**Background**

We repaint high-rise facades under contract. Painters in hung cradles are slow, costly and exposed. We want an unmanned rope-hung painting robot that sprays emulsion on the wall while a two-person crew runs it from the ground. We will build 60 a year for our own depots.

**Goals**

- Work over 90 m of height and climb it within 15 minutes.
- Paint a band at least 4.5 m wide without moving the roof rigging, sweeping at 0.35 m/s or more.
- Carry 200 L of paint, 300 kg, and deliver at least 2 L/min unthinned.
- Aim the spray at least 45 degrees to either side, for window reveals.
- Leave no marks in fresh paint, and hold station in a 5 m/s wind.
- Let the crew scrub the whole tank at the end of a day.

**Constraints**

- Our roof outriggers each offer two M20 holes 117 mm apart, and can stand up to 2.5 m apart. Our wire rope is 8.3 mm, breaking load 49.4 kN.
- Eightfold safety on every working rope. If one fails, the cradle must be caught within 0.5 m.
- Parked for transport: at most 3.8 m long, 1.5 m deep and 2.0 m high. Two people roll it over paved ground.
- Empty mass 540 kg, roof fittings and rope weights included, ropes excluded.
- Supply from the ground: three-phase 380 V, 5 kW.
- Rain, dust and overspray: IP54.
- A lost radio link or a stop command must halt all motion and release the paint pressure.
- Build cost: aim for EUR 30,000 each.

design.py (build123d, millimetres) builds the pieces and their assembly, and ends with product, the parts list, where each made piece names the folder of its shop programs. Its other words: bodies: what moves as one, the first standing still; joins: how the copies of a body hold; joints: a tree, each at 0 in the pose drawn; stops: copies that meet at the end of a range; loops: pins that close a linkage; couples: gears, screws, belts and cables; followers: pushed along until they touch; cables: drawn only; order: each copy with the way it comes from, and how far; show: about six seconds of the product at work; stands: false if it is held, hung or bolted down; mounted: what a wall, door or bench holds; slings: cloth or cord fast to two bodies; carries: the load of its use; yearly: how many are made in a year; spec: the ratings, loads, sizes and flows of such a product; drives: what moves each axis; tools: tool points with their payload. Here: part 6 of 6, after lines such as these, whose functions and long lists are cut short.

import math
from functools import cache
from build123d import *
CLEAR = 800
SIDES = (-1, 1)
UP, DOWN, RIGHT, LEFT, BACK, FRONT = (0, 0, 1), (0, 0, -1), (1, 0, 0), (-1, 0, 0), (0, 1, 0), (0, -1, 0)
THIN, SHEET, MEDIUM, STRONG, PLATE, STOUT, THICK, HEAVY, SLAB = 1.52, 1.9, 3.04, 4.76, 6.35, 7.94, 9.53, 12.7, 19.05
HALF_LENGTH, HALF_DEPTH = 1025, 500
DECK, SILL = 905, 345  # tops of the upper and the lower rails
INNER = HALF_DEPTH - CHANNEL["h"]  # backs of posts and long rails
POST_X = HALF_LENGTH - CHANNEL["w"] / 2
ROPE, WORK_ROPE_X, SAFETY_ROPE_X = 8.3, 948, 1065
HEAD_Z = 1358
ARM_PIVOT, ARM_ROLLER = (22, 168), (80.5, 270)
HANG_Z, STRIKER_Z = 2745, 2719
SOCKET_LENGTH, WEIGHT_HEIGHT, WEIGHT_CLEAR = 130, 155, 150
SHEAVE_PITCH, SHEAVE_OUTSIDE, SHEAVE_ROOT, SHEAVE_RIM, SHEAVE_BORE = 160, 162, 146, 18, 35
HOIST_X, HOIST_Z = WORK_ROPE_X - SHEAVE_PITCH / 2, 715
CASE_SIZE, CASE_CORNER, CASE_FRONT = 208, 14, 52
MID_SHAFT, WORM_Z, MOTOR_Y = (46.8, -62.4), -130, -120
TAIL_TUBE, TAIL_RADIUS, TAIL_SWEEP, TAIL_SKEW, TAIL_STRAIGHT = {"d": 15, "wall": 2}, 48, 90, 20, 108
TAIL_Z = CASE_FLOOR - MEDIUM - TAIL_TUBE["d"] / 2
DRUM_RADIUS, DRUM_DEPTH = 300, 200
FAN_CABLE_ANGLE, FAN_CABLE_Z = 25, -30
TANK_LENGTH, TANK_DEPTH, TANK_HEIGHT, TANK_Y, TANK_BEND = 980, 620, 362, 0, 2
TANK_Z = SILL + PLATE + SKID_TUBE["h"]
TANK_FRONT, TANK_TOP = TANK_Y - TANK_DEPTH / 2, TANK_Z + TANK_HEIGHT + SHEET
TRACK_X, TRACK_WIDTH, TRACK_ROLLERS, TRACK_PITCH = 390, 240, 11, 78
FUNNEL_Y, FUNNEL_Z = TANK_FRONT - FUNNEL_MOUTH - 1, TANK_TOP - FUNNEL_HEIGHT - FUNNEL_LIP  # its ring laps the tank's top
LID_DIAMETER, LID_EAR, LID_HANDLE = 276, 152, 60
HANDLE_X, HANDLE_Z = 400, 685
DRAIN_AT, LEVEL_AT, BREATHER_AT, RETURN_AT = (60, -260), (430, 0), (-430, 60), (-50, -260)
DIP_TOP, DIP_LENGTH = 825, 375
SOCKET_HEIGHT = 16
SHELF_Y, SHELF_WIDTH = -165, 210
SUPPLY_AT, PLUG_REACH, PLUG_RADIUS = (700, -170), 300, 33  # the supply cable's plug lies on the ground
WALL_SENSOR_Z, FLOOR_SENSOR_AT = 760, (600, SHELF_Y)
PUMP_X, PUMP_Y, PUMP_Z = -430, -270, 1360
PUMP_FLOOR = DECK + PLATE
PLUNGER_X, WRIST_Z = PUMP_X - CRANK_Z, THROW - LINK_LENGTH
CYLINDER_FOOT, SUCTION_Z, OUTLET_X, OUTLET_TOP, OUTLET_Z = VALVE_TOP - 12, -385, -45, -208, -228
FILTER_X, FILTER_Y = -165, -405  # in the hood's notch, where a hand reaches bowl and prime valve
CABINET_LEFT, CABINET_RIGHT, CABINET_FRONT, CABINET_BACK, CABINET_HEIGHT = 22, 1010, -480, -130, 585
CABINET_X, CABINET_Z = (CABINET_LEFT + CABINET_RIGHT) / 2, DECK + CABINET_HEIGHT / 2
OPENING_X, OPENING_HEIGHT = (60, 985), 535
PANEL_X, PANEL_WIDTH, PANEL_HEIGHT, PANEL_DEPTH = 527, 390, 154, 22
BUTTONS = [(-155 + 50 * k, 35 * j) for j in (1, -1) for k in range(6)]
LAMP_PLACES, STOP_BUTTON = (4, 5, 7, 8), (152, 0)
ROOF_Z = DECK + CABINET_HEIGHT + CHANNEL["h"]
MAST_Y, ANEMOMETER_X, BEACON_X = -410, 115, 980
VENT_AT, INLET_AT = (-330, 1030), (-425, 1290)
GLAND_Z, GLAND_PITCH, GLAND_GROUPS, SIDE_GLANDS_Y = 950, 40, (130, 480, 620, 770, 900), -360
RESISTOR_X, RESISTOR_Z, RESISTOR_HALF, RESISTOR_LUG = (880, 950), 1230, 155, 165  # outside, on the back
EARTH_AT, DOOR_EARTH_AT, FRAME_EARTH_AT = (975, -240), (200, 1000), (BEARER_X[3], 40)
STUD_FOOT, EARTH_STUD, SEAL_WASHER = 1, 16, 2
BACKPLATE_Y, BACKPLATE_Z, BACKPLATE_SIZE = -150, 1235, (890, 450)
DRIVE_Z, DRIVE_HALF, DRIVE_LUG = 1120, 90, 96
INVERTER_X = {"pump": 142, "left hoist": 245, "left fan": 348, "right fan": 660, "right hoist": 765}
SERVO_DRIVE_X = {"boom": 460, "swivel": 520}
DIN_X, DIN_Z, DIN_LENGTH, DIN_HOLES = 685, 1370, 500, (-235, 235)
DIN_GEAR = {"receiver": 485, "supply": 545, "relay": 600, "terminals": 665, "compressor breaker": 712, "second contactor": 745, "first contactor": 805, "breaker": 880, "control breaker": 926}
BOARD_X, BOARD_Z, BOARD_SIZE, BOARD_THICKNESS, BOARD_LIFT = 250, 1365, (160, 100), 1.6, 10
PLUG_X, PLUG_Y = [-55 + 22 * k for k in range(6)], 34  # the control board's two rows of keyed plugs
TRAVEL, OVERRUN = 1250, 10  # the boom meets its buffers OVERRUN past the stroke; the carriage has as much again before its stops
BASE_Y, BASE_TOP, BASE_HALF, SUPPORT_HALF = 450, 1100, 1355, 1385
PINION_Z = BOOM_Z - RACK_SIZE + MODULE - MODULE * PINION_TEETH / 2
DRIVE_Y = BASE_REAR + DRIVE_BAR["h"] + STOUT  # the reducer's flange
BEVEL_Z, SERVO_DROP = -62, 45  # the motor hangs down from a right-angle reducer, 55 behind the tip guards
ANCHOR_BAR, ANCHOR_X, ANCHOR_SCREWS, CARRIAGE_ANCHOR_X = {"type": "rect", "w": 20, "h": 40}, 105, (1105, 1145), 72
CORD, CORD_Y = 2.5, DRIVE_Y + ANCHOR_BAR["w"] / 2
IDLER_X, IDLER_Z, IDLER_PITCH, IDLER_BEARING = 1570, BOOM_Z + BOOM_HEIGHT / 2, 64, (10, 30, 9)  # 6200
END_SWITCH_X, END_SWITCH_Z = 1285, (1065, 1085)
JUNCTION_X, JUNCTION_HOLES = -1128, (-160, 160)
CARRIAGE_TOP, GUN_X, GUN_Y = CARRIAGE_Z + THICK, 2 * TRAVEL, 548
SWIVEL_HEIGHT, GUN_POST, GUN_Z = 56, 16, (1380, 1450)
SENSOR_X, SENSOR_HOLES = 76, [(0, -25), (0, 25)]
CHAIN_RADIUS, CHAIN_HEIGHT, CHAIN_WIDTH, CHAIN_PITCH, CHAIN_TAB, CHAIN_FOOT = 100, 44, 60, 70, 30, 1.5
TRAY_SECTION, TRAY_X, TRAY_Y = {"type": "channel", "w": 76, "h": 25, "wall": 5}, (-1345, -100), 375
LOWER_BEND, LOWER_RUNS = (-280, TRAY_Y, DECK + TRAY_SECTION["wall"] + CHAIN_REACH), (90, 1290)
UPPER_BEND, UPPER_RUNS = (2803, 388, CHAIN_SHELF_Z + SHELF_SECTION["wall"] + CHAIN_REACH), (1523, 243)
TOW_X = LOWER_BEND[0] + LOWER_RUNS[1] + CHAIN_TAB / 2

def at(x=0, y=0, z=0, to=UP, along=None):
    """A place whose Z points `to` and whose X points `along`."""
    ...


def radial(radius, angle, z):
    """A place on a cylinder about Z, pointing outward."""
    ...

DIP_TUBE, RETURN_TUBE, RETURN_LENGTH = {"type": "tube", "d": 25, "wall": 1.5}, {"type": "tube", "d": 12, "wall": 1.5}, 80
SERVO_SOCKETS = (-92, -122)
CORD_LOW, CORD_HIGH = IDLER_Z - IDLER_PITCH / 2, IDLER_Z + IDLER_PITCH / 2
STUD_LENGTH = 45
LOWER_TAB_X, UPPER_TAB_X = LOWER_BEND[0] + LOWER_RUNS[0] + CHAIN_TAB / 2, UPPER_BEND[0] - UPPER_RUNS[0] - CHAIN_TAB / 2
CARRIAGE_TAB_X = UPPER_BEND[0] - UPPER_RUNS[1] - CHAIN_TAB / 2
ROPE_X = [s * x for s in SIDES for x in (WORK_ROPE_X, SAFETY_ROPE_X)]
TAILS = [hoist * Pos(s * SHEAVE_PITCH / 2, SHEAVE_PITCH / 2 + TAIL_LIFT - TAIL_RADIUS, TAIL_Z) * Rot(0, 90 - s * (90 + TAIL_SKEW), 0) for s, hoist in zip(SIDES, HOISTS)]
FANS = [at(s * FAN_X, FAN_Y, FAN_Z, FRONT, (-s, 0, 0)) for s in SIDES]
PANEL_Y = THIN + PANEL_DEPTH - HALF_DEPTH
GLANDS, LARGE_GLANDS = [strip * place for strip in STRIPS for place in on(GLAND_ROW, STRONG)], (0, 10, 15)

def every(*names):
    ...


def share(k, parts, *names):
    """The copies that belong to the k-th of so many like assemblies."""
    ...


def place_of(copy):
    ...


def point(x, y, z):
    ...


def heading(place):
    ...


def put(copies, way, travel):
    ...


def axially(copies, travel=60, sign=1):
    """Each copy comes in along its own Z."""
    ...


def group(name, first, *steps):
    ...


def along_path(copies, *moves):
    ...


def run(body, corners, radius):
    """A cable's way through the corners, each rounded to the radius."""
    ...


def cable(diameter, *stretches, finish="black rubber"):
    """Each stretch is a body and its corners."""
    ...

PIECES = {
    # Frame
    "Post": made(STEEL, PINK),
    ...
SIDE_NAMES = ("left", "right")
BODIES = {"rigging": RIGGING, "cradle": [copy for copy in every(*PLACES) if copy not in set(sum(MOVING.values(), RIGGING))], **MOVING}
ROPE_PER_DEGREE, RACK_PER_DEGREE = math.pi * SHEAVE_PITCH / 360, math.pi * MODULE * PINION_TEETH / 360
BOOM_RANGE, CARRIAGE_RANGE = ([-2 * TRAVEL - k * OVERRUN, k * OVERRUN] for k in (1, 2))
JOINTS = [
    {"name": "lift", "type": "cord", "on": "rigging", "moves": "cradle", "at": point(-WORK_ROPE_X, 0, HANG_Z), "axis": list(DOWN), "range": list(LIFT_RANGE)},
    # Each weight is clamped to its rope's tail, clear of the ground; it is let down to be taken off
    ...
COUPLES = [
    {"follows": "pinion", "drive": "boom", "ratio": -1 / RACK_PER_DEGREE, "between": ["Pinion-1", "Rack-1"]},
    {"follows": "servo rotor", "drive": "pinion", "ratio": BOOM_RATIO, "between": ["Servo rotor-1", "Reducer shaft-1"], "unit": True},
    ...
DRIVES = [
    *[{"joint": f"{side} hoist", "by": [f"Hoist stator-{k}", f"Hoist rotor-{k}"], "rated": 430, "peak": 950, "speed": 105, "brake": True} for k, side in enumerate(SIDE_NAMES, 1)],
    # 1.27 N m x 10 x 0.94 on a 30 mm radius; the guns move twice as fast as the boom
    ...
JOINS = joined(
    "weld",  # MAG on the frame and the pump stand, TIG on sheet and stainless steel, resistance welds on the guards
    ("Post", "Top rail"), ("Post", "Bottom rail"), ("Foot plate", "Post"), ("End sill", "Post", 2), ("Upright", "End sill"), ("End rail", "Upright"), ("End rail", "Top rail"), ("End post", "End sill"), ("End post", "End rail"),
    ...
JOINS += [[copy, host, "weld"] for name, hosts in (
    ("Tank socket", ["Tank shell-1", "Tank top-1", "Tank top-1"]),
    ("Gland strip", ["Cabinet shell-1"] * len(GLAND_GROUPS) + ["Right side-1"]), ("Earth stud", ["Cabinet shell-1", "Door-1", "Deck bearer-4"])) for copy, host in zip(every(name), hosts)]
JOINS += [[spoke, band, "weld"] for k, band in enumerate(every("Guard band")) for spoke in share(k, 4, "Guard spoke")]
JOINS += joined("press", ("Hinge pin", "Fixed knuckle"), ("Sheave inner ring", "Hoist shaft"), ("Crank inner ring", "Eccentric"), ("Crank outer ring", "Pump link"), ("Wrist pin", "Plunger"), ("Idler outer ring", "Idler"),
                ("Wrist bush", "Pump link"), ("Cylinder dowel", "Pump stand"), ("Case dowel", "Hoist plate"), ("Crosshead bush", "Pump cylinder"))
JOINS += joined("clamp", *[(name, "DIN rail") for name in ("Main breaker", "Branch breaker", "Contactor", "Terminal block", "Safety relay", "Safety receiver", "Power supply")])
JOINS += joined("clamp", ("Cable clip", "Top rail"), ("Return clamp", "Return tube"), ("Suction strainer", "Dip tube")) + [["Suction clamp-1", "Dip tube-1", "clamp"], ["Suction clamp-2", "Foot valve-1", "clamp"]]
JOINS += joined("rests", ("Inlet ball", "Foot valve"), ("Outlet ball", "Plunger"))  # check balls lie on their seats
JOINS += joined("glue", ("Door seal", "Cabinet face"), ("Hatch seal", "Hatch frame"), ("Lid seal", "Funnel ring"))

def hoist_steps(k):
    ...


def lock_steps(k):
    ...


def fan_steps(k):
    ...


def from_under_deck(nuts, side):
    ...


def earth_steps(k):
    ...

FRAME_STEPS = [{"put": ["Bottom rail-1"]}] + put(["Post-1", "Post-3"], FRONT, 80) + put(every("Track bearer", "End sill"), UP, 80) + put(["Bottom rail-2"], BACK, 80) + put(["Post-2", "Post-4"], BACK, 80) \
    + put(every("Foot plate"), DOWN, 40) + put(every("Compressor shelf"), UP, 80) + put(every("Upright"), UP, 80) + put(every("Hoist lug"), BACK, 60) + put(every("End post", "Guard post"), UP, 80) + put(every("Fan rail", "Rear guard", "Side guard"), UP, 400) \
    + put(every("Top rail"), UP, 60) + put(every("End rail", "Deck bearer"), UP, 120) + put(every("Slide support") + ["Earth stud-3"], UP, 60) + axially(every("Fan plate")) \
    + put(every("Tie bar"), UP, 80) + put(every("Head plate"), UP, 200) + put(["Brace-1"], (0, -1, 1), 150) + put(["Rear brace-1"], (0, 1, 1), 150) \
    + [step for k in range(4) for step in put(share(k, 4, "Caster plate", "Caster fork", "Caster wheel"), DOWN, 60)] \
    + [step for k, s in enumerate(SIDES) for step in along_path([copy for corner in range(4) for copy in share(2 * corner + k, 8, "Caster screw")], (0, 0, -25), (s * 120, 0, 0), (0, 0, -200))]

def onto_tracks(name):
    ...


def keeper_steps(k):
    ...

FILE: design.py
TANK_STEPS = onto_tracks("Roller track") + onto_tracks("Track screw") \
    + group("lid", every("Funnel lid"), put(every("Lid handle"), UP, 30), axially(every("Handle screw"))) \
    + group("tank top", every("Tank top"), put(every("Hatch frame"), UP, 40), put(every("Dip tube", "Return tube"), UP, 400), put(every("Suction strainer"), DOWN, 40)) \
    + group("tank", every("Tank shell"), axially(every("Tank end")), put(every("Tank baffle"), UP, 380), put(["@tank top"], UP, 400), put(every("Filler neck"), FRONT, 60), put(every("Funnel"), UP, 200), put(every("Funnel ring"), UP, 40),
            axially(every("Tank socket")), put(every("Skid"), DOWN, 60), put(every("Skid tab", "Skid lug"), DOWN, 60), axially(every("Tank handle")), put(every("Drain valve", "Drain lever"), DOWN, 110), axially(every("Level sensor", "Breather")),
            axially(["Suction clamp-1", "Return clamp-1"]), put(every("Lid seal", "Hatch seal"), UP, 40), put(["@lid"], UP, 60), put(every("Hatch cover"), UP, 60), axially(every("Lid knob"))) \
    + put(["@tank"], FRONT, 1000) + keeper_steps(0) + keeper_steps(1) + onto_tracks("Keeper screw") \
    + [step for nut in every("Track nut") for step in along_path([nut], (0, 0, -15), (math.copysign(40, place_of(nut).position.X - math.copysign(TRACK_X, place_of(nut).position.X)), 0, 0), (0, 0, -300))] \
    + axially(every("Tank screw"), 40) + axially(every("Tank nut"), 20) + put(every("Gate bar"), FRONT, 150) + axially(every("Gate screw"), 60) \
    + along_path(every("Compressor", "Air receiver"), (0, 0, 15), (-40, 0, 0), (0, -550, 0)) + axially(every("Compressor screw"), 25) + axially(every("Compressor nut", "Supply gland"))

PUMP_STEPS = group("crank", every("Pump link"), put(every("Crank inner ring", "Crank outer ring"), LEFT, 40), put(every("Eccentric"), RIGHT, 40), axially(every("Wrist bush"))) \
    + group("pump", every("Pump foot"), put(every("Pump stand"), UP, 40), put(every("Pump gusset"), (1, 0, 1), 60), put(every("Pump gearbox", "Pump shaft", "Pump stator", "Pump rotor"), RIGHT, 220), axially(every("Pump motor screw")),
            put(["@crank"], LEFT, 80), put(every("Crank washer"), LEFT, 30), axially(every("Crank screw")),
            along_path(every("Pump cylinder", "Crosshead bush", "Packing", "Piston packing", "Packing nut", "Foot valve", "Inlet ball", "Outlet ball", "Plunger"), (0, 0, -35), (-260, 0, 0)), axially(every("Cylinder screw"), 200), put(every("Wrist pin"), LEFT, 200),
            put(every("Cylinder dowel"), RIGHT, 60), axially(["Suction clamp-2"], 100), put(every("Paint filter"), UP, 60), axially(every("Filter screw"))) \
    + put(["@pump"], UP, 900) + axially(every("Pump foot screw"), 40) + from_under_deck(every("Pump foot nut"), 1)

HOOD_STEPS = group("hood", every("Hood front"), put(every("Hood back"), (1, 1, 0), 80), put(every("Hood top"), UP, 40), put(every("Hood foot"), BACK, 60), axially(every("Hood foot screw"), 30),
                   axially(every("Grip"), 80, -1), axially(every("Grip bezel")), axially(every("Grip screw"))) + put(["@hood"], UP, 900) + axially(every("Hood knob")[:2], 900) + axially(["Hood knob-3"], 40)

CABINET_STEPS = group("backplate", every("Backplate"), put(every("DIN rail"), FRONT, 30), axially(every("DIN screw")),
                      *[put([copy], RIGHT, 560) for copy in ("Safety receiver-1", "Power supply-1", "Safety relay-1", "Terminal block-1", "Branch breaker-1", "Contactor-2", "Contactor-1", "Main breaker-1", "Branch breaker-2")],
                      put(every("Inverter", "Servo drive"), FRONT, 130), axially(every("Drive screw"), 170), axially(every("Board pillar"), 170), put(every("Control board"), FRONT, 170), axially(every("Board screw"), 170)) \
    + group("door", every("Door"), put(every("Button panel"), BACK, 40), put(every("Door knuckle"), LEFT, 30), earth_steps(1), axially(every("Button", "Lamp", "Stop button")), put(every("Contact block"), BACK, 60),
            put(share(0, 2, "Latch housing", "Latch handle"), FRONT, 60), put(share(1, 2, "Latch housing", "Latch handle"), FRONT, 60), axially(every("Latch nut")), put(every("Latch cam"), BACK, 60), axially(every("Cam screw"))) \
    + group("roof", every("Roof"), put(every("Anemometer", "Wind cups"), UP, 40), put(every("Beacon post", "Beacon dome"), UP, 40), axially(every("Mast nut"))) \
    + group("cabinet", every("Cabinet shell"), axially(every("Cabinet boss"), 400), put(every("Left side"), LEFT, 40), put(every("Right side"), RIGHT, 40), put(every("Cabinet face"), FRONT, 40), axially(every("Gland strip")),
            put(every("Roof bearer"), UP, 40), put(every("Fixed knuckle"), FRONT, 40), earth_steps(0),
            axially(every("Braking resistor")), axially(every("Resistor screw")), axially(every("Exit filter")), axially(every("Outlet screw")), axially(every("Large gland", "Small gland")), put(every("Grommet")[:2], UP, 60), along_path(every("Cabinet fan"), (80, 0, 0), (0, -300, 0)), axially(every("Vent screw")),
            put(every("Power inlet"), RIGHT, 60), axially(every("Inlet screw"), 110), put(["@backplate"], FRONT, 400), axially(every("Backplate screw"), 400), put(every("Door seal"), FRONT, 40)) \
    + along_path(["@cabinet"], (0, 0, 10), (0, -500, 0)) + [step for name in ("Cabinet washer", "Cabinet screw") for step in along_path(every(name), (0, 0, 60), (0, -450, 0))] \
    + from_under_deck(share(0, 2, "Cabinet nut"), 1) + from_under_deck(share(1, 2, "Cabinet nut"), -1) + axially(["Earth lug-3"]) + axially(["Earth nut-3"]) \
    + [{"put": ["@door"], "turn": {"at": point(OPENING_X[1], CABINET_FRONT, CABINET_Z), "axis": list(UP), "angle": 3}, "path": [[-15, -1, 0], [0, -250, 0]]}] + put(every("Hinge pin"), UP, 70) \
    + put(["@roof"], UP, 300) + axially(every("Roof screw")) + axially(every("Power connector"), 30)

SLIDE_STEPS = put(every("Junction box", "Chain tray"), UP, 120) + axially(every("Junction screw", "Tray screw"), 120) \
    + group("base", every("Base beam"), put(every("Stand"), DOWN, 70), axially(every("Beam screw")), put(["Guide rail-1"], UP, 40), axially(share(0, 2, "Rail screw")),
            axially(every("End switch")), axially(every("End switch screw")), put(every("Cable duct"), BACK, 60), axially(every("Duct screw")), put(every("Tie strip"), FRONT, 60), axially(every("Strip screw"))) \
    + along_path(["@base"], (0, 0, 110), (0, 300, 0)) + axially(every("Stand screw"), 90) + put(every("Lower chain"), UP, 300) \
    + group("carriage", every("Carriage plate"), put(every("Carriage block", "Carriage anchor"), DOWN, 40), put(every("Chain bracket"), UP, 40), axially(every("Carriage screw", "Carriage anchor screw"), 130),
            axially(share(1, 2, "Stud nut"), 130), axially(share(1, 2, "Cord stud"), 130), put(every("Swivel case", "Swivel output"), UP, 130), axially(every("Swivel screw"), 130), put(every("Range finder", "Camera"), UP, 130), axially(every("Sensor screw"), 130),
            put(every("Gun post"), UP, 80), axially(every("Post screw"), 150), put(share(0, 2, "Spray gun", "Tip guard"), UP, 150), put(share(1, 2, "Spray gun", "Tip guard"), UP, 80), axially(every("Gun set screw"), 30)) \
    + [step for k in range(2) for step in group(f"idler {k + 1}", share(k, 2, "Idler"), put(share(k, 2, "Idler inner ring", "Idler outer ring"), BACK, 30))] \
    + group("boom", every("Boom"), put(["Guide rail-2"], UP, 40), axially(share(1, 2, "Rail screw")), put(every("Rack"), BACK, 40), axially(every("Rack screw")), put(every("Saddle"), DOWN, 40), axially(every("Saddle screw"), 90),
            put(every("Boom block"), DOWN, 40), axially(every("Boom block screw")), put(every("Chain shelf", "Tow angle"), FRONT, 60), axially(every("Shelf screw"), 110),
            along_path(["@carriage"], (180, 0, 0), (0, 0, 100)), put(every("Rail stop"), UP, 260), axially(every("Stop screw"), 260),
            put(["Boom plug-1"], LEFT, 120), put(["Boom plug-2"], RIGHT, 120), put(every("Idler spacer"), BACK, 40), put(["@idler 1", "@idler 2"], BACK, 40), axially(every("Idler screw"), 80)) \
    + along_path(["@boom"], (200, 0, 0), (0, 300, 0)) \
    + [step for k, s in enumerate(SIDES) for step in group(f"cap {k + 1}", share(k, 2, "End cap"), axially(share(k, 2, "Buffer"))) + along_path([f"@cap {k + 1}"], (s * 30, 0, 0), (0, 0, -20), (0, 300, 0))] + axially(every("Cap screw"), 80) \
    + group("boom drive", every("Drive plate"), put(every("Boom reducer", "Reducer shaft", "Boom servo", "Servo rotor"), BACK, 60), axially(every("Reducer screw")), put(every("Pinion"), FRONT, 40), put(every("Pinion washer"), FRONT, 30),
            axially(every("Pinion screw")), axially(every("Track roller")), axially(every("Track roller washer"), 120), axially(every("Track roller nut"), 120), put(every("Base anchor"), BACK, 240), axially(every("Anchor screw"), 240), axially(share(0, 2, "Stud nut")), axially(share(0, 2, "Cord stud"))) \
    + put(every("Drive spacer"), BACK, 100) + put(["@boom drive"], BACK, 120) + axially(every("Drive plate washer"), 260) + axially(every("Drive plate screw"), 260) \
    + put(every("Upper chain"), FRONT, 200) + axially(every("Chain screw", "Chain bolt"), 20) + axially(every("Chain nut"), 20)

RIGGING_STEPS = put(every("Hanger plate"), UP, 50) + put(every("Rope socket"), DOWN, 80) + axially(every("Socket bolt")) + axially(every("Socket nut")) + put(every("Striker"), DOWN, 60) + axially(every("Striker screw"), 110) + put(every("Rope weight", "Supply plug"), FRONT, 900)

ORDER = FRAME_STEPS + hoist_steps(0) + hoist_steps(1) + lock_steps(0) + lock_steps(1) + fan_steps(0) + fan_steps(1) + SLIDE_STEPS + TANK_STEPS + PUMP_STEPS + HOOD_STEPS + CABINET_STEPS \
    + axially(every("Cable clip", "Distance sensor")) + axially(every("Distance sensor screw")) + RIGGING_STEPS

# Electrics
#   380 V 3P+N+E, 16 A: plug, supply cable 5G2.5, connector, inlet, C16 breaker with 30 mA trip, two contactors in series, terminals, then the drives in a chain.
#   230 V from the terminals: both servo drives, and the compressor behind a C6 breaker.
#   24 V, 5 A: power supply behind a C6 breaker, ahead of the contactors; feeds the control board, safety relay, contactor coils, sensors, beacon, cabinet fan, safety receiver, gun valve and dump valve.
#   Hoist motors (3.5 A), their brakes and top switches: left and right hoist inverters, one cable 4G1.5 + 8 x 0.5 each; encoders on a cable of their own; a braking resistor each.
#   The hoist inverters stop the climb at 125 % of the rated torque, and the tilt sensor halts whichever hoist runs 0.3 degrees ahead.
#   Fan motors (1.6 A): fan inverters, 4G0.75. Pump motor (3.6 A): pump inverter, 4G1.5.
#   Boom servo (8.4 A peak) with brake and encoder: boom drive, two cables. Swivel: swivel drive, one hybrid cable through both chains.
#   Control board: RS-485 to all seven drives and the three distance sensors; inputs for pressure, level, wind, end switches, range finder, camera and buttons; outputs for valve, beacon, fan and lamps.
#   Radio: one coaxial lead from the board's module (tablet) and one from the safety receiver (stop button in the operator's hand) run to the aerials in the beacon's dome.
#   Earth: terminals to the cabinet's stud, from there to the studs of door and frame; the conductive paint hose earths the guns.
#   Stop: the door's stop button, the safety receiver (which also opens when the link is lost) and the top switches' second contacts lie in series in both channels of the safety relay.
#   It drops both contactors, the drives' safe torque off and the dump valve; the spring brakes set, the guns close and the paint pressure runs back to the tank.
POWER, SIGNAL, LEAD, HOSE = 13, 8, 5, 13
HOSE_BOW, HOSE_BEND, COAX = 150, 75, 1.8
GLAND_X = [place.position.X for place in GLANDS[:15]]
DRIVE_FOOT, DRIVE_TOP, DRIVE_WIRE_Y, DROP_Y = DRIVE_Z - DRIVE_HALF, DRIVE_Z + DRIVE_HALF, -240, -305
DIN_FOOT, DIN_TOP = DIN_Z - 42, DIN_Z + 42
CHAIN_LANES = {"paint": -16, "air": -5, "swivel": 6, "sensors": 16}
CHANNEL_Y = -INNER - 15
WEIGHT_TOP = WEIGHT_CLEAR + WEIGHT_HEIGHT - CLEAR


def from_drive(x, gland):
    return [(x, DRIVE_WIRE_Y, DRIVE_FOOT), (x, DRIVE_WIRE_Y, GLAND_Z), *([(GLAND_X[gland], -160, GLAND_Z)] if x != GLAND_X[gland] else [])]


def from_board(k, row, y):
    return [(BOARD_X + PLUG_X[k], depth, BOARD_Z + row * PLUG_Y) for depth in (BACKPLATE_Y - BOARD_LIFT - BOARD_THICKNESS, y)]


def down_to(gland, z):
    return [(GLAND_X[gland], DROP_Y, z), (GLAND_X[gland], DROP_Y, GLAND_Z)]


def to_left_end(x, lane, out, z, turn):
    """Out through the cabinet's side and along the inside of the front top rail."""
    y = SIDE_GLANDS_Y + lane * GLAND_PITCH
    return [(x, -200, DRIVE_FOOT), (x, -200, GLAND_Z), (x, y, GLAND_Z), (out, y, GLAND_Z), (out, CHANNEL_Y, z), (turn, CHANNEL_Y, z)]


def to_fan(s):
    spot = lambda radius: tuple((FANS[SIDES.index(s)] * radial(radius, -s * FAN_CABLE_ANGLE, FAN_CABLE_Z)).position)
    return [spot(DRUM_RADIUS + 45), spot(59)]


def bridge(diameter, start, end, z):
    """A loop between two terminals that face up or down."""
    return cable(diameter, ("cradle", start, (*start[:2], z), (*end[:2], z), end))


def through_chains(diameter, lane, before, leave, after, end=None, finish="black rubber", bend=None):
    """It runs on from the upper chain as far as x = leave; between `after` and `end` it hangs free for the swivel."""
    lower, upper = TRAY_Y + CHAIN_LANES[lane], UPPER_BEND[1] + CHAIN_LANES[lane]
    low, high, top, head = (bend[2] + s * CHAIN_RADIUS for bend in (LOWER_BEND, UPPER_BEND) for s in SIDES)
    left, right = LOWER_BEND[0] - CHAIN_RADIUS, UPPER_BEND[0] + CHAIN_RADIUS
    marks = run("cradle", [*before, (before[-1][0], lower, low), (LOWER_TAB_X, lower, low)], 3.5 * diameter) \
        + run("cradle", [(LOWER_BEND[0], lower, low), (left, lower, low), (left, lower, high), (LOWER_BEND[0], lower, high)], CHAIN_RADIUS) \
        + run("boom", [(TOW_X, lower, high), (TOW_X + 65, lower, high), (UPPER_TAB_X - 70, upper, top), (UPPER_TAB_X, upper, top)], 3.5 * diameter) \
        + run("carriage", [(UPPER_BEND[0], upper, top), (right, upper, top), (right, upper, head), (UPPER_BEND[0], upper, head)], CHAIN_RADIUS) \
        + run("carriage", [(CARRIAGE_TAB_X, upper, head), (leave, upper, head), *after], bend or 3.5 * diameter)
    return {"d": diameter, "finish": finish, "through": marks + (run("guns", end, 0) if end else [])}


def weight_on(x):
    return f"weight {ROPE_X.index(x) + 1}"


def safety_rope(s):
    x = s * SAFETY_ROPE_X
    return {"d": ROPE, "finish": "steel", "through": [[body, point(x, 0, z), list(DOWN)] for body, z in (("rigging", HANG_Z), (weight_on(x), WEIGHT_TOP))]}


def working_rope(s):
    """Down to the hoist, three quarters round the sheave, and through the tail tube to the weight."""
    radius, spot = SHEAVE_PITCH / 2, lambda x, z, y=0: (s * (HOIST_X + x), y, HOIST_Z + z)
    side = radius * math.tan(math.pi / 8)
    wrap = [(radius, -side), (side, -radius), (-side, -radius), (-radius, -side), (-radius, side), (-side, radius), (0, radius)]
    marks = run("cradle", [(s * WORK_ROPE_X, 0, HEAD_Z + ARM_ROLLER[1]), *[spot(*p) for p in wrap]], radius)
    tail = [TAILS[SIDES.index(s)] * Pos(-TAIL_RADIUS, 0) * Rot(0, 0, a) * at(TAIL_RADIUS, -drop, 0, FRONT) for a, drop in ((90, 0), (60, 0), (30, 0), (0, 0), (0, CASE_SIZE))]
    marks += [["cradle", point(*place.position), heading(place)] for place in tail]
    return {"d": ROPE, "finish": "steel", "through": [["rigging", point(s * WORK_ROPE_X, 0, HANG_Z), list(DOWN)], *marks, [weight_on(s * WORK_ROPE_X), point(s * WORK_ROPE_X, -TAIL_Z, WEIGHT_TOP), list(DOWN)]]}


def doubling_cord(s):
    idler, turn, reach = TRAVEL + s * IDLER_X, TRAVEL + s * (IDLER_X + IDLER_PITCH / 2), s * (ANCHOR_BAR["h"] / 2 + STUD_LENGTH)
    marks = run("boom", [(idler, CORD_Y, CORD_LOW), (turn, CORD_Y, CORD_LOW), (turn, CORD_Y, CORD_HIGH), (idler, CORD_Y, CORD_HIGH)], IDLER_PITCH / 2)
    return {"d": CORD, "finish": "stainless steel", "through": [["cradle", point(ANCHOR_X + reach, CORD_Y, CORD_LOW), [s, 0, 0]], *marks, ["carriage", point(GUN_X + CARRIAGE_ANCHOR_X + reach, CORD_Y, CORD_HIGH), [-s, 0, 0]]]}


def to_door(diameter, start, z, end, finish="black rubber"):
    """Crosses to the door beside its hinges."""
    return cable(diameter, ("cradle", *start, (start[-1][0], -370, z), (120, -370, z)), ("door", (120, -450, z), (end[0], -450, z), end), finish=finish)


TERMINAL_Y, TERMINAL_Z, ENCODER_Y, ENCODER_Z = 218, 510, -WORM_Z, HOIST_Z + MOTOR_Y - 280
PORT_Y, PORT_Z, CONTACT_Y = GUN_Y + 38, PUMP_FLOOR + 34, PANEL_Y + THIN + 40
CONTACTS = [(PANEL_X + x, CONTACT_Y, CABINET_Z + z) for x, z in BUTTONS]
ROPES = [rope(s) for rope in (working_rope, safety_rope, doubling_cord) for s in SIDES]

TETHERS = [  # the wire loop under the ring's ear, and the wire that stays the funnel
    cable(3, ("cradle", *[(LID_EAR + x, FUNNEL_Y, TANK_TOP - drop) for x, drop in ((-12, 0), (-12, 85), (12, 85), (12, 0))]), finish="stainless steel"),
    cable(3, ("cradle", (-LID_EAR, FUNNEL_Y - 16, TANK_TOP), (-85, FUNNEL_Y - 85, TANK_TOP - 70), (0, FUNNEL_Y - 95, TANK_TOP - 100), (85, FUNNEL_Y - 70, TANK_TOP - 80), (HANDLE_X - 42, TANK_FRONT - 5, HANDLE_Z + 20)), finish="stainless steel"),
]
HOSES = [
    cable(DIP_TUBE["d"], ("cradle", (PLUNGER_X, PUMP_Y, DIP_TOP), (PLUNGER_X, PUMP_Y, PUMP_Z + SUCTION_Z))),  # suction
    cable(12, ("cradle", *[(PLUNGER_X + OUTLET_X, y, z) for y, z in ((PUMP_Y, PUMP_Z + OUTLET_TOP), (PUMP_Y, 1215), (FILTER_Y, 1215), (FILTER_Y, PORT_Z))], (FILTER_X - 65, FILTER_Y, PORT_Z))),  # pump to filter
    cable(RETURN_TUBE["d"], ("cradle", (FILTER_X + 45, FILTER_Y, PORT_Z), (RETURN_AT[0], FILTER_Y, PORT_Z), (*RETURN_AT, PORT_Z), (*RETURN_AT, DIP_TOP))),  # prime and dump valves to tank
    # Its last stretch hangs in a free bow, which takes the swivel's 60 degrees either way.
    through_chains(HOSE, "paint", [(FILTER_X - 40, FILTER_Y + 30, PORT_Z), (FILTER_X - 40, 250, PORT_Z), (-40, 250, PORT_Z)], GUN_X - HOSE_BOW, [(GUN_X - HOSE_BOW, GUN_Y - 60, 1395)], [(GUN_X - 50, PORT_Y, GUN_Z[0]), (GUN_X - 32, PORT_Y, GUN_Z[0])], bend=HOSE_BEND),
    cable(10, ("guns", *[(GUN_X + x, PORT_Y, z) for x, z in ((32, GUN_Z[0]), (80, GUN_Z[0]), (80, GUN_Z[1]), (32, GUN_Z[1]))])),  # gun to gun
    through_chains(SIGNAL, "air", [(955, -297, 745), (955, -297, 790), (560, -297, 790), (560, 290, 830), (-15, 290, 830), (-15, 290, LOWER_BEND[2] - CHAIN_RADIUS)],
                   GUN_X, [(GUN_X, GUN_Y + 22, 1600), (GUN_X, GUN_Y + 22, 1525)], [(GUN_X, GUN_Y + 22, 1490), (GUN_X, GUN_Y + 22, GUN_Z[1] + 26)], "blue plastic"),
    cable(SIGNAL, ("guns", (GUN_X, GUN_Y + 22, GUN_Z[0] + 26), (GUN_X, GUN_Y + 22, GUN_Z[1] - 26)), finish="blue plastic"),
]
MOTOR_CABLES = [
    cable(16, ("cradle", *[(x, INLET_AT[0], z) for x, z in ((1075, INLET_AT[1] - 148), (1075, 1080), (1055, 960), (1055, 825), (900, 825))], (*SUPPLY_AT, 825), (*SUPPLY_AT, SILL - 240)),
          ("rigging", (*SUPPLY_AT, 150 - CLEAR), (*SUPPLY_AT, PLUG_RADIUS - CLEAR), (SUPPLY_AT[0], SUPPLY_AT[1] - PLUG_REACH, PLUG_RADIUS - CLEAR))),  # supply
    cable(POWER, ("cradle", *from_drive(108, 0), (GLAND_X[0], -50, GLAND_Z), (-130, -50, GLAND_Z), *[(x, PUMP_Y + 90, z) for x, z in ((-130, GLAND_Z), (-130, 1080), (-217, 1200), (-217, PUMP_Z - 45))])),  # pump
    cable(POWER, ("cradle", *to_left_end(222, -1, 1088, 892, -1085), (-1085, -340, 830), (-700, -340, 830), (-700, TERMINAL_Y, 830), (-700, TERMINAL_Y, TERMINAL_Z), (38 - HOIST_X, TERMINAL_Y, TERMINAL_Z))),  # left hoist
    cable(SIGNAL, ("cradle", *to_left_end(268, 0, 1102, 878, -1066), (-1066, -385, 845), (-730, -385, 845), (-730, ENCODER_Y, 845), (-730, ENCODER_Y, ENCODER_Z), (29 - HOIST_X, ENCODER_Y, ENCODER_Z))),
    cable(SIGNAL, ("cradle", *to_left_end(348, 1, 1114, 868, -1056), (-1056, -425, 790), (-1041, -350, 790), *to_fan(-1))),
    cable(POWER, ("cradle", *from_drive(GLAND_X[10], 10), (GLAND_X[10], TERMINAL_Y, GLAND_Z), (GLAND_X[10], TERMINAL_Y, TERMINAL_Z), (HOIST_X - 38, TERMINAL_Y, TERMINAL_Z))),  # right hoist
    cable(SIGNAL, ("cradle", *from_drive(GLAND_X[9], 9), (GLAND_X[9], ENCODER_Y, GLAND_Z), (GLAND_X[9], ENCODER_Y, ENCODER_Z), (HOIST_X - 29, ENCODER_Y, ENCODER_Z))),
    cable(SIGNAL, ("cradle", *from_drive(GLAND_X[8], 8), (GLAND_X[8], -65, GLAND_Z), (GLAND_X[8], -65, 845), (GLAND_X[8], -350, 845), (1041, -350, 845), *to_fan(1))),
    *[cable(SIGNAL, ("cradle", *from_drive(GLAND_X[k], k), (GLAND_X[k], -20, GLAND_Z), (x, 340, 953), (x, 525, 953), *[(reach, DRIVE_Y - BEVEL_Z, PINION_Z - SERVO_DROP + socket) for reach in (x, 44)]))
      for k, x, socket in ((3, 100, SERVO_SOCKETS[1]), (4, 130, SERVO_SOCKETS[0]))],  # boom servo
    through_chains(SIGNAL, "swivel", [*from_drive(GLAND_X[5], 5), (GLAND_X[5], 0, GLAND_Z)], GUN_X - 50, [(GUN_X - 50, 394, CARRIAGE_TOP + 32), (GUN_X - 12, 460, CARRIAGE_TOP + 32), (GUN_X - 12, GUN_Y - 42, CARRIAGE_TOP + 32)]),
    cable(SIGNAL, ("cradle", *[(DIN_GEAR["compressor breaker"], y, z) for y, z in ((-190, DIN_FOOT), (-190, 1290), (DROP_Y, 1290))], *down_to(11, 1290), (GLAND_X[11], -68, GLAND_Z), (GLAND_X[11], -68, SILL + 155))),  # compressor and gun valve
]
SENSOR_CABLES = [
    cable(SIGNAL, ("cradle", *from_board(0, -1, DROP_Y), *down_to(1, 1270), (GLAND_X[1], -30, GLAND_Z), (-170, -30, GLAND_Z), (-170, -150, GLAND_Z), (-170, -150, 1060), (FILTER_X - 47, FILTER_Y, 1060), (FILTER_X - 47, FILTER_Y, PUMP_FLOOR + 95))),  # pressure and dump valve
    cable(4, ("cradle", (FILTER_X - 47, FILTER_Y + 11, 990), (FILTER_X - 47, FILTER_Y + 60, 990), (FILTER_X + 20, FILTER_Y + 60, 990), (FILTER_X + 20, FILTER_Y + 60, PUMP_FLOOR + 48))),
    *[cable(4, ("cradle", (s * POST_X + 10, 488, WALL_SENSOR_Z + 19), (s * POST_X + 10, 488, 815), (s * POST_X + 10, 510, 845), (s * POST_X + 10, 510, z), (x, 510, z), (x, BASE_Y + 38, z))) for s, x, z in ((-1, -1060, 990), (1, -1100, 955))],  # wall
    cable(4, ("cradle", *[(FLOOR_SENSOR_AT[0], y, z) for y, z in ((SHELF_Y + 19, 320), (-30, 320), (-30, 822))], (LEVEL_AT[0] + 50, LEVEL_AT[1], 822), (LEVEL_AT[0] + 15, LEVEL_AT[1], 822))),  # ground
    cable(SIGNAL, ("cradle", *from_board(1, -1, DROP_Y), *down_to(2, 1260), (GLAND_X[2], -10, GLAND_Z), (GLAND_X[2], 60, 975), (GLAND_X[2], 422, 975), (JUNCTION_X + 150, 422, 975))),  # end switches
    through_chains(SIGNAL, "sensors", [*from_board(2, -1, DROP_Y), (BOARD_X + PLUG_X[2], DROP_Y, 1255), *down_to(6, 1255), (GLAND_X[6], 0, GLAND_Z)], GUN_X - 20, [(GUN_X - 20, 404, 1345), (GUN_X - SENSOR_X, 470, 1345), (GUN_X - SENSOR_X, 500, 1318), (GUN_X - SENSOR_X, GUN_Y - 19, 1318)]),
    cable(SIGNAL, ("cradle", *from_board(3, -1, DROP_Y), *down_to(7, 1285), (GLAND_X[7], -65, GLAND_Z), (GLAND_X[7], -65, 885), (*LEVEL_AT, 885), (*LEVEL_AT, TANK_TOP + SOCKET_HEIGHT + 30))),  # level
    cable(LEAD, ("carriage", *[(GUN_X + s * SENSOR_X, y, CARRIAGE_TOP + 16) for s, y in ((-1, GUN_Y - 19), (-1, 480), (1, 480), (1, GUN_Y - 19))])),  # range finder to camera
    cable(4, ("cradle", (-END_SWITCH_X, 492, 1055), (-END_SWITCH_X, 492, 1035), (-END_SWITCH_X, 515, 1010), (-1250, 515, 980), (-1250, BASE_Y + 38, 980))),
    cable(4, ("cradle", (END_SWITCH_X, 492, 1055), (END_SWITCH_X, 492, 1000), (1200, 482, 1000), (JUNCTION_X + 150, 482, 1000))),
    *[cable(6, ("cradle", (s * 1124, s * 10, HEAD_Z + 240), (s * 1146, s * 10, HEAD_Z + 240), (s * 1140, s * 52, HEAD_Z + 60), (s * 1033, s * 52, HEAD_Z - 60), (s * 1033, s * 52, 1200), (s * 1033, 45, 1100), (s * 1033, 45, TERMINAL_Z),
                (s * 950, TERMINAL_Y, TERMINAL_Z), (s * (HOIST_X + 38), TERMINAL_Y, TERMINAL_Z)), finish="grey plastic") for s in SIDES],  # top switches
    *[cable(4, ("cradle", *from_board(k, 1, MAST_Y), (x, MAST_Y, BOARD_Z + PLUG_Y), (x, MAST_Y, ROOF_Z + THIN - 14))) for k, x in ((1, ANEMOMETER_X), (2, BEACON_X))],
]
SERVO_X = list(SERVO_DRIVE_X.values())
DRIVE_ROW = sorted([*INVERTER_X.values(), *SERVO_X])
CABINET_WIRES = [
    cable(10, ("cradle", (CABINET_RIGHT - 20, *INLET_AT), (DIN_GEAR["breaker"], *INLET_AT), (DIN_GEAR["breaker"], -185, INLET_AT[1]), (DIN_GEAR["breaker"], -185, DIN_FOOT))),
    *[bridge(SIGNAL, (DIN_GEAR[a], -175, z), (DIN_GEAR[b], -175, z), z + rise) for a, b, z, rise in (
        ("breaker", "first contactor", DIN_TOP, 35), ("first contactor", "second contactor", DIN_FOOT, -35), ("second contactor", "terminals", DIN_TOP, 35))],
    bridge(SIGNAL, (DIN_GEAR["terminals"] + 20, -175, DIN_FOOT), (DRIVE_ROW[6] - 15, DRIVE_WIRE_Y, DRIVE_TOP), 1265),
    cable(SIGNAL, ("cradle", (DIN_GEAR["terminals"], -175, DIN_FOOT), (DIN_GEAR["terminals"], -175, DRIVE_TOP))),
    *[bridge(SIGNAL, (a, -205 - 25 * (k % 2), DRIVE_TOP), (b, -205 - 25 * (k % 2), DRIVE_TOP), DRIVE_TOP + 35) for k, (a, b) in enumerate(zip(DRIVE_ROW, DRIVE_ROW[1:6]))],  # mains from drive to drive
    *[bridge(LEAD, (a + 10, -275, DRIVE_TOP), (b - 10, -275, DRIVE_TOP), DRIVE_TOP + 22) for a, b in zip(DRIVE_ROW, DRIVE_ROW[1:])],  # RS-485 and safe torque off
    cable(LEAD, ("cradle", *from_board(4, -1, -260), (DRIVE_ROW[2], -260, 1270), (DRIVE_ROW[2], -260, DRIVE_TOP))),
    *[cable(6, ("cradle", (x + 30, -175, DRIVE_FOOT), (x + 30, -175, z), (gland, -175, z), (gland, -175, GLAND_Z), (gland, -80, GLAND_Z), (gland, -80, RESISTOR_Z - RESISTOR_HALF)))
      for x, z, gland in ((INVERTER_X["left hoist"], 994, GLAND_X[13]), (INVERTER_X["right hoist"], 1007, GLAND_X[14]))],  # braking resistors
    bridge(LEAD, (DIN_GEAR["breaker"] + 5, -198, DIN_TOP), (DIN_GEAR["control breaker"], -198, DIN_TOP), DIN_TOP + 25),
    bridge(LEAD, (DIN_GEAR["control breaker"], -162, DIN_FOOT), (DIN_GEAR["supply"], -162, DIN_FOOT), DIN_FOOT - 25),
    bridge(4, (DIN_GEAR["terminals"] + 15, -163, DIN_TOP), (DIN_GEAR["compressor breaker"], -163, DIN_TOP), DIN_TOP + 20),
    cable(LEAD, ("cradle", *from_board(5, -1, -200), (BOARD_X + PLUG_X[5], -200, 1290), (DIN_GEAR["supply"] - 15, -200, 1290), (DIN_GEAR["supply"] - 15, -200, DIN_FOOT))),  # 24 V
    bridge(4, (DIN_GEAR["receiver"] + 10, -215, DIN_TOP), (DIN_GEAR["relay"] - 5, -195, DIN_TOP), DIN_TOP + 25),  # 24 V and both stop channels
    *[cable(COAX, ("cradle", start, (start[0], y, start[2]), (start[0], y, 1465), (BEACON_X - 40, y, 1465), (BEACON_X + lane, MAST_Y + 3, 1465), (BEACON_X + lane, MAST_Y + 3, ROOF_Z + THIN - 14)))
      for start, y, lane in (((BOARD_X - 57, BACKPLATE_Y - BOARD_LIFT - 5, BOARD_Z), -345, -1), ((DIN_GEAR["receiver"], BACKPLATE_Y - 90, DIN_Z), -335, 1))],  # aerials
    bridge(4, (DIN_GEAR["supply"] + 15, -220, DIN_FOOT), (DIN_GEAR["relay"], -220, DIN_FOOT), DIN_FOOT - 20),
    *[bridge(4, (DIN_GEAR[a] + 5, -212, DIN_TOP), (DIN_GEAR[b] - 5, -212, DIN_TOP), DIN_TOP + 20) for a, b in (("relay", "second contactor"), ("second contactor", "first contactor"))],  # coils
    cable(4, ("cradle", (DIN_GEAR["relay"], -190, DIN_FOOT), (DIN_GEAR["relay"], -190, 1275), (DRIVE_ROW[4], -258, 1275), (DRIVE_ROW[4], -258, DRIVE_TOP))),  # safe torque off
    cable(4, ("cradle", *from_board(4, 1, -290), (DIN_GEAR["relay"], -290, BOARD_Z + PLUG_Y), (DIN_GEAR["relay"], -242, BOARD_Z + PLUG_Y))),  # reset and feedback
    cable(4, ("cradle", *from_board(5, 1, -275), (BOARD_X + PLUG_X[5], -275, DIN_Z), (638, -275, DIN_Z), (638, -206, DIN_Z))),  # gun valve
    cable(4, ("cradle", *from_board(0, 1, -250), (36, -250, BOARD_Z + PLUG_Y), (36, VENT_AT[0], 1200), (36, VENT_AT[0], VENT_AT[1] + 60))),  # cabinet fan
    to_door(LEAD, [(DIN_GEAR["relay"], -242, DIN_Z - 33), (DIN_GEAR["relay"], -330, DIN_Z - 33)], 1320, (PANEL_X + STOP_BUTTON[0], -450, CABINET_Z + 21)),
    to_door(SIGNAL, from_board(3, 1, -320), 1300, (CONTACTS[0][0], -450, CONTACTS[0][2] + 21)),
    *[cable(3, ("door", (a[0], a[1], a[2] + lane), (a[0], a[1] + 14, a[2] + lane), (b[0], b[1] + 14, b[2] + lane), (b[0], b[1], b[2] + lane)))
      for k, (a, b) in enumerate(zip(CONTACTS[:6] + CONTACTS[:6:-1], CONTACTS[1:6] + CONTACTS[:5:-1])) for lane in [8 * SIDES[k % 2]]],  # from button to button
]
EARTH_X, EARTH_Y, EARTH_Z = *EARTH_AT, DECK + THIN + STUD_FOOT + 3
EARTH_WIRES = [
    cable(LEAD, ("cradle", *[(DIN_GEAR["terminals"] + 18, y, z) for y, z in ((-188, DIN_Z + 33), (EARTH_Y, DIN_Z + 33), (EARTH_Y, 1460))], (*EARTH_AT, 1460), (*EARTH_AT, DECK + THIN + EARTH_STUD)), finish="green plastic"),
    to_door(LEAD, [(EARTH_X, EARTH_Y - 6, EARTH_Z), (EARTH_X, -290, EARTH_Z), (EARTH_X, -290, DOOR_EARTH_AT[1])], DOOR_EARTH_AT[1], (DOOR_EARTH_AT[0], THIN + EARTH_STUD - HALF_DEPTH, DOOR_EARTH_AT[1]), "green plastic"),
    cable(LEAD, ("cradle", (EARTH_X - 6, EARTH_Y, EARTH_Z), (GLAND_X[12], EARTH_Y, EARTH_Z), (GLAND_X[12], EARTH_Y, GLAND_Z), (*FRAME_EARTH_AT, GLAND_Z), (*FRAME_EARTH_AT, DECK + EARTH_STUD)), finish="green plastic"),
]
CABLES = ROPES + TETHERS + HOSES + MOTOR_CABLES + SENSOR_CABLES + CABINET_WIRES + EARTH_WIRES

WORKING = lambda degrees: {"left fan": -4 * degrees, "right fan": -4 * degrees, "pump": degrees, "wind cups": degrees}
LOWERED = lambda mm: {"left hoist": mm / ROPE_PER_DEGREE, "right hoist": mm / ROPE_PER_DEGREE}

product = {
    "name": "Facade painting robot",
    "yearly": 60,
    "pieces": {name: piece if "bought" in piece else {"folder": name.lower().replace(" ", "_"), **piece} for name, piece in PIECES.items()},
    "bodies": BODIES,
    "joins": JOINS,
    "joints": JOINTS,
    "couples": COUPLES,
    "loops": [{"between": ["pump link", "plunger"], "at": point(PLUNGER_X, PUMP_Y, PUMP_Z + WRIST_Z), "axis": list(RIGHT)}],
    "stops": [{"joint": "boom", "at": BOOM_RANGE[1], "between": ["Boom block-2", "Buffer-2"]}, {"joint": "boom", "at": BOOM_RANGE[0], "between": ["Boom block-1", "Buffer-1"]},
              {"joint": "carriage", "at": CARRIAGE_RANGE[1], "between": ["Carriage block-2", "Rail stop-2"]}, {"joint": "carriage", "at": CARRIAGE_RANGE[0], "between": ["Carriage block-1", "Rail stop-1"]}],
    "followers": [{"joint": f"{side} switch lever", "between": [f"Switch lever-{k}", f"Striker-{k}"], "toward": 1} for k, side in enumerate(SIDE_NAMES, 1)],
    "slings": [["Lower chain-1", "cradle", "boom"], ["Upper chain-1", "boom", "carriage"]],
    "drives": DRIVES,
    "tools": [{"on": "Tip guard-1", "at": point(GUN_X, GUN_Y + 104, GUN_Z[0]), "payload_kg": 0},
              {"on": "Tank shell-1", "at": point(0, TANK_Y, TANK_Z + TANK_HEIGHT / 2), "payload_kg": 300}],  # the guns carry nothing; the payload is the paint
    "cables": CABLES,
    "order": ORDER,
    "stands": False,  # it hangs at work; on the ground it stands on its braked casters
    "mounted": every("Hanger plate"),  # bolted to the roof outriggers
    "carries": [{"on": ["Tank shell-1"], "newtons": 2950}],  # 200 L of paint
    "show": [
        {"move": {**LOWERED(-400), **WORKING(180)}, "seconds": 1},
        {"move": {"boom": -2 * TRAVEL, "guns": 35, **WORKING(720)}, "seconds": 2},
        {"move": {**LOWERED(-100), "guns": 0, **WORKING(900)}, "seconds": 0.6},
        {"move": {"boom": 0, "guns": -35, **WORKING(1440)}, "seconds": 2},
        {"move": {**LOWERED(200), "guns": 0, **WORKING(1620)}, "seconds": 0.6},
    ],
    "spec": {"grams": 540000, "volts": 380, "watts": 5000, "ip": 54},
}
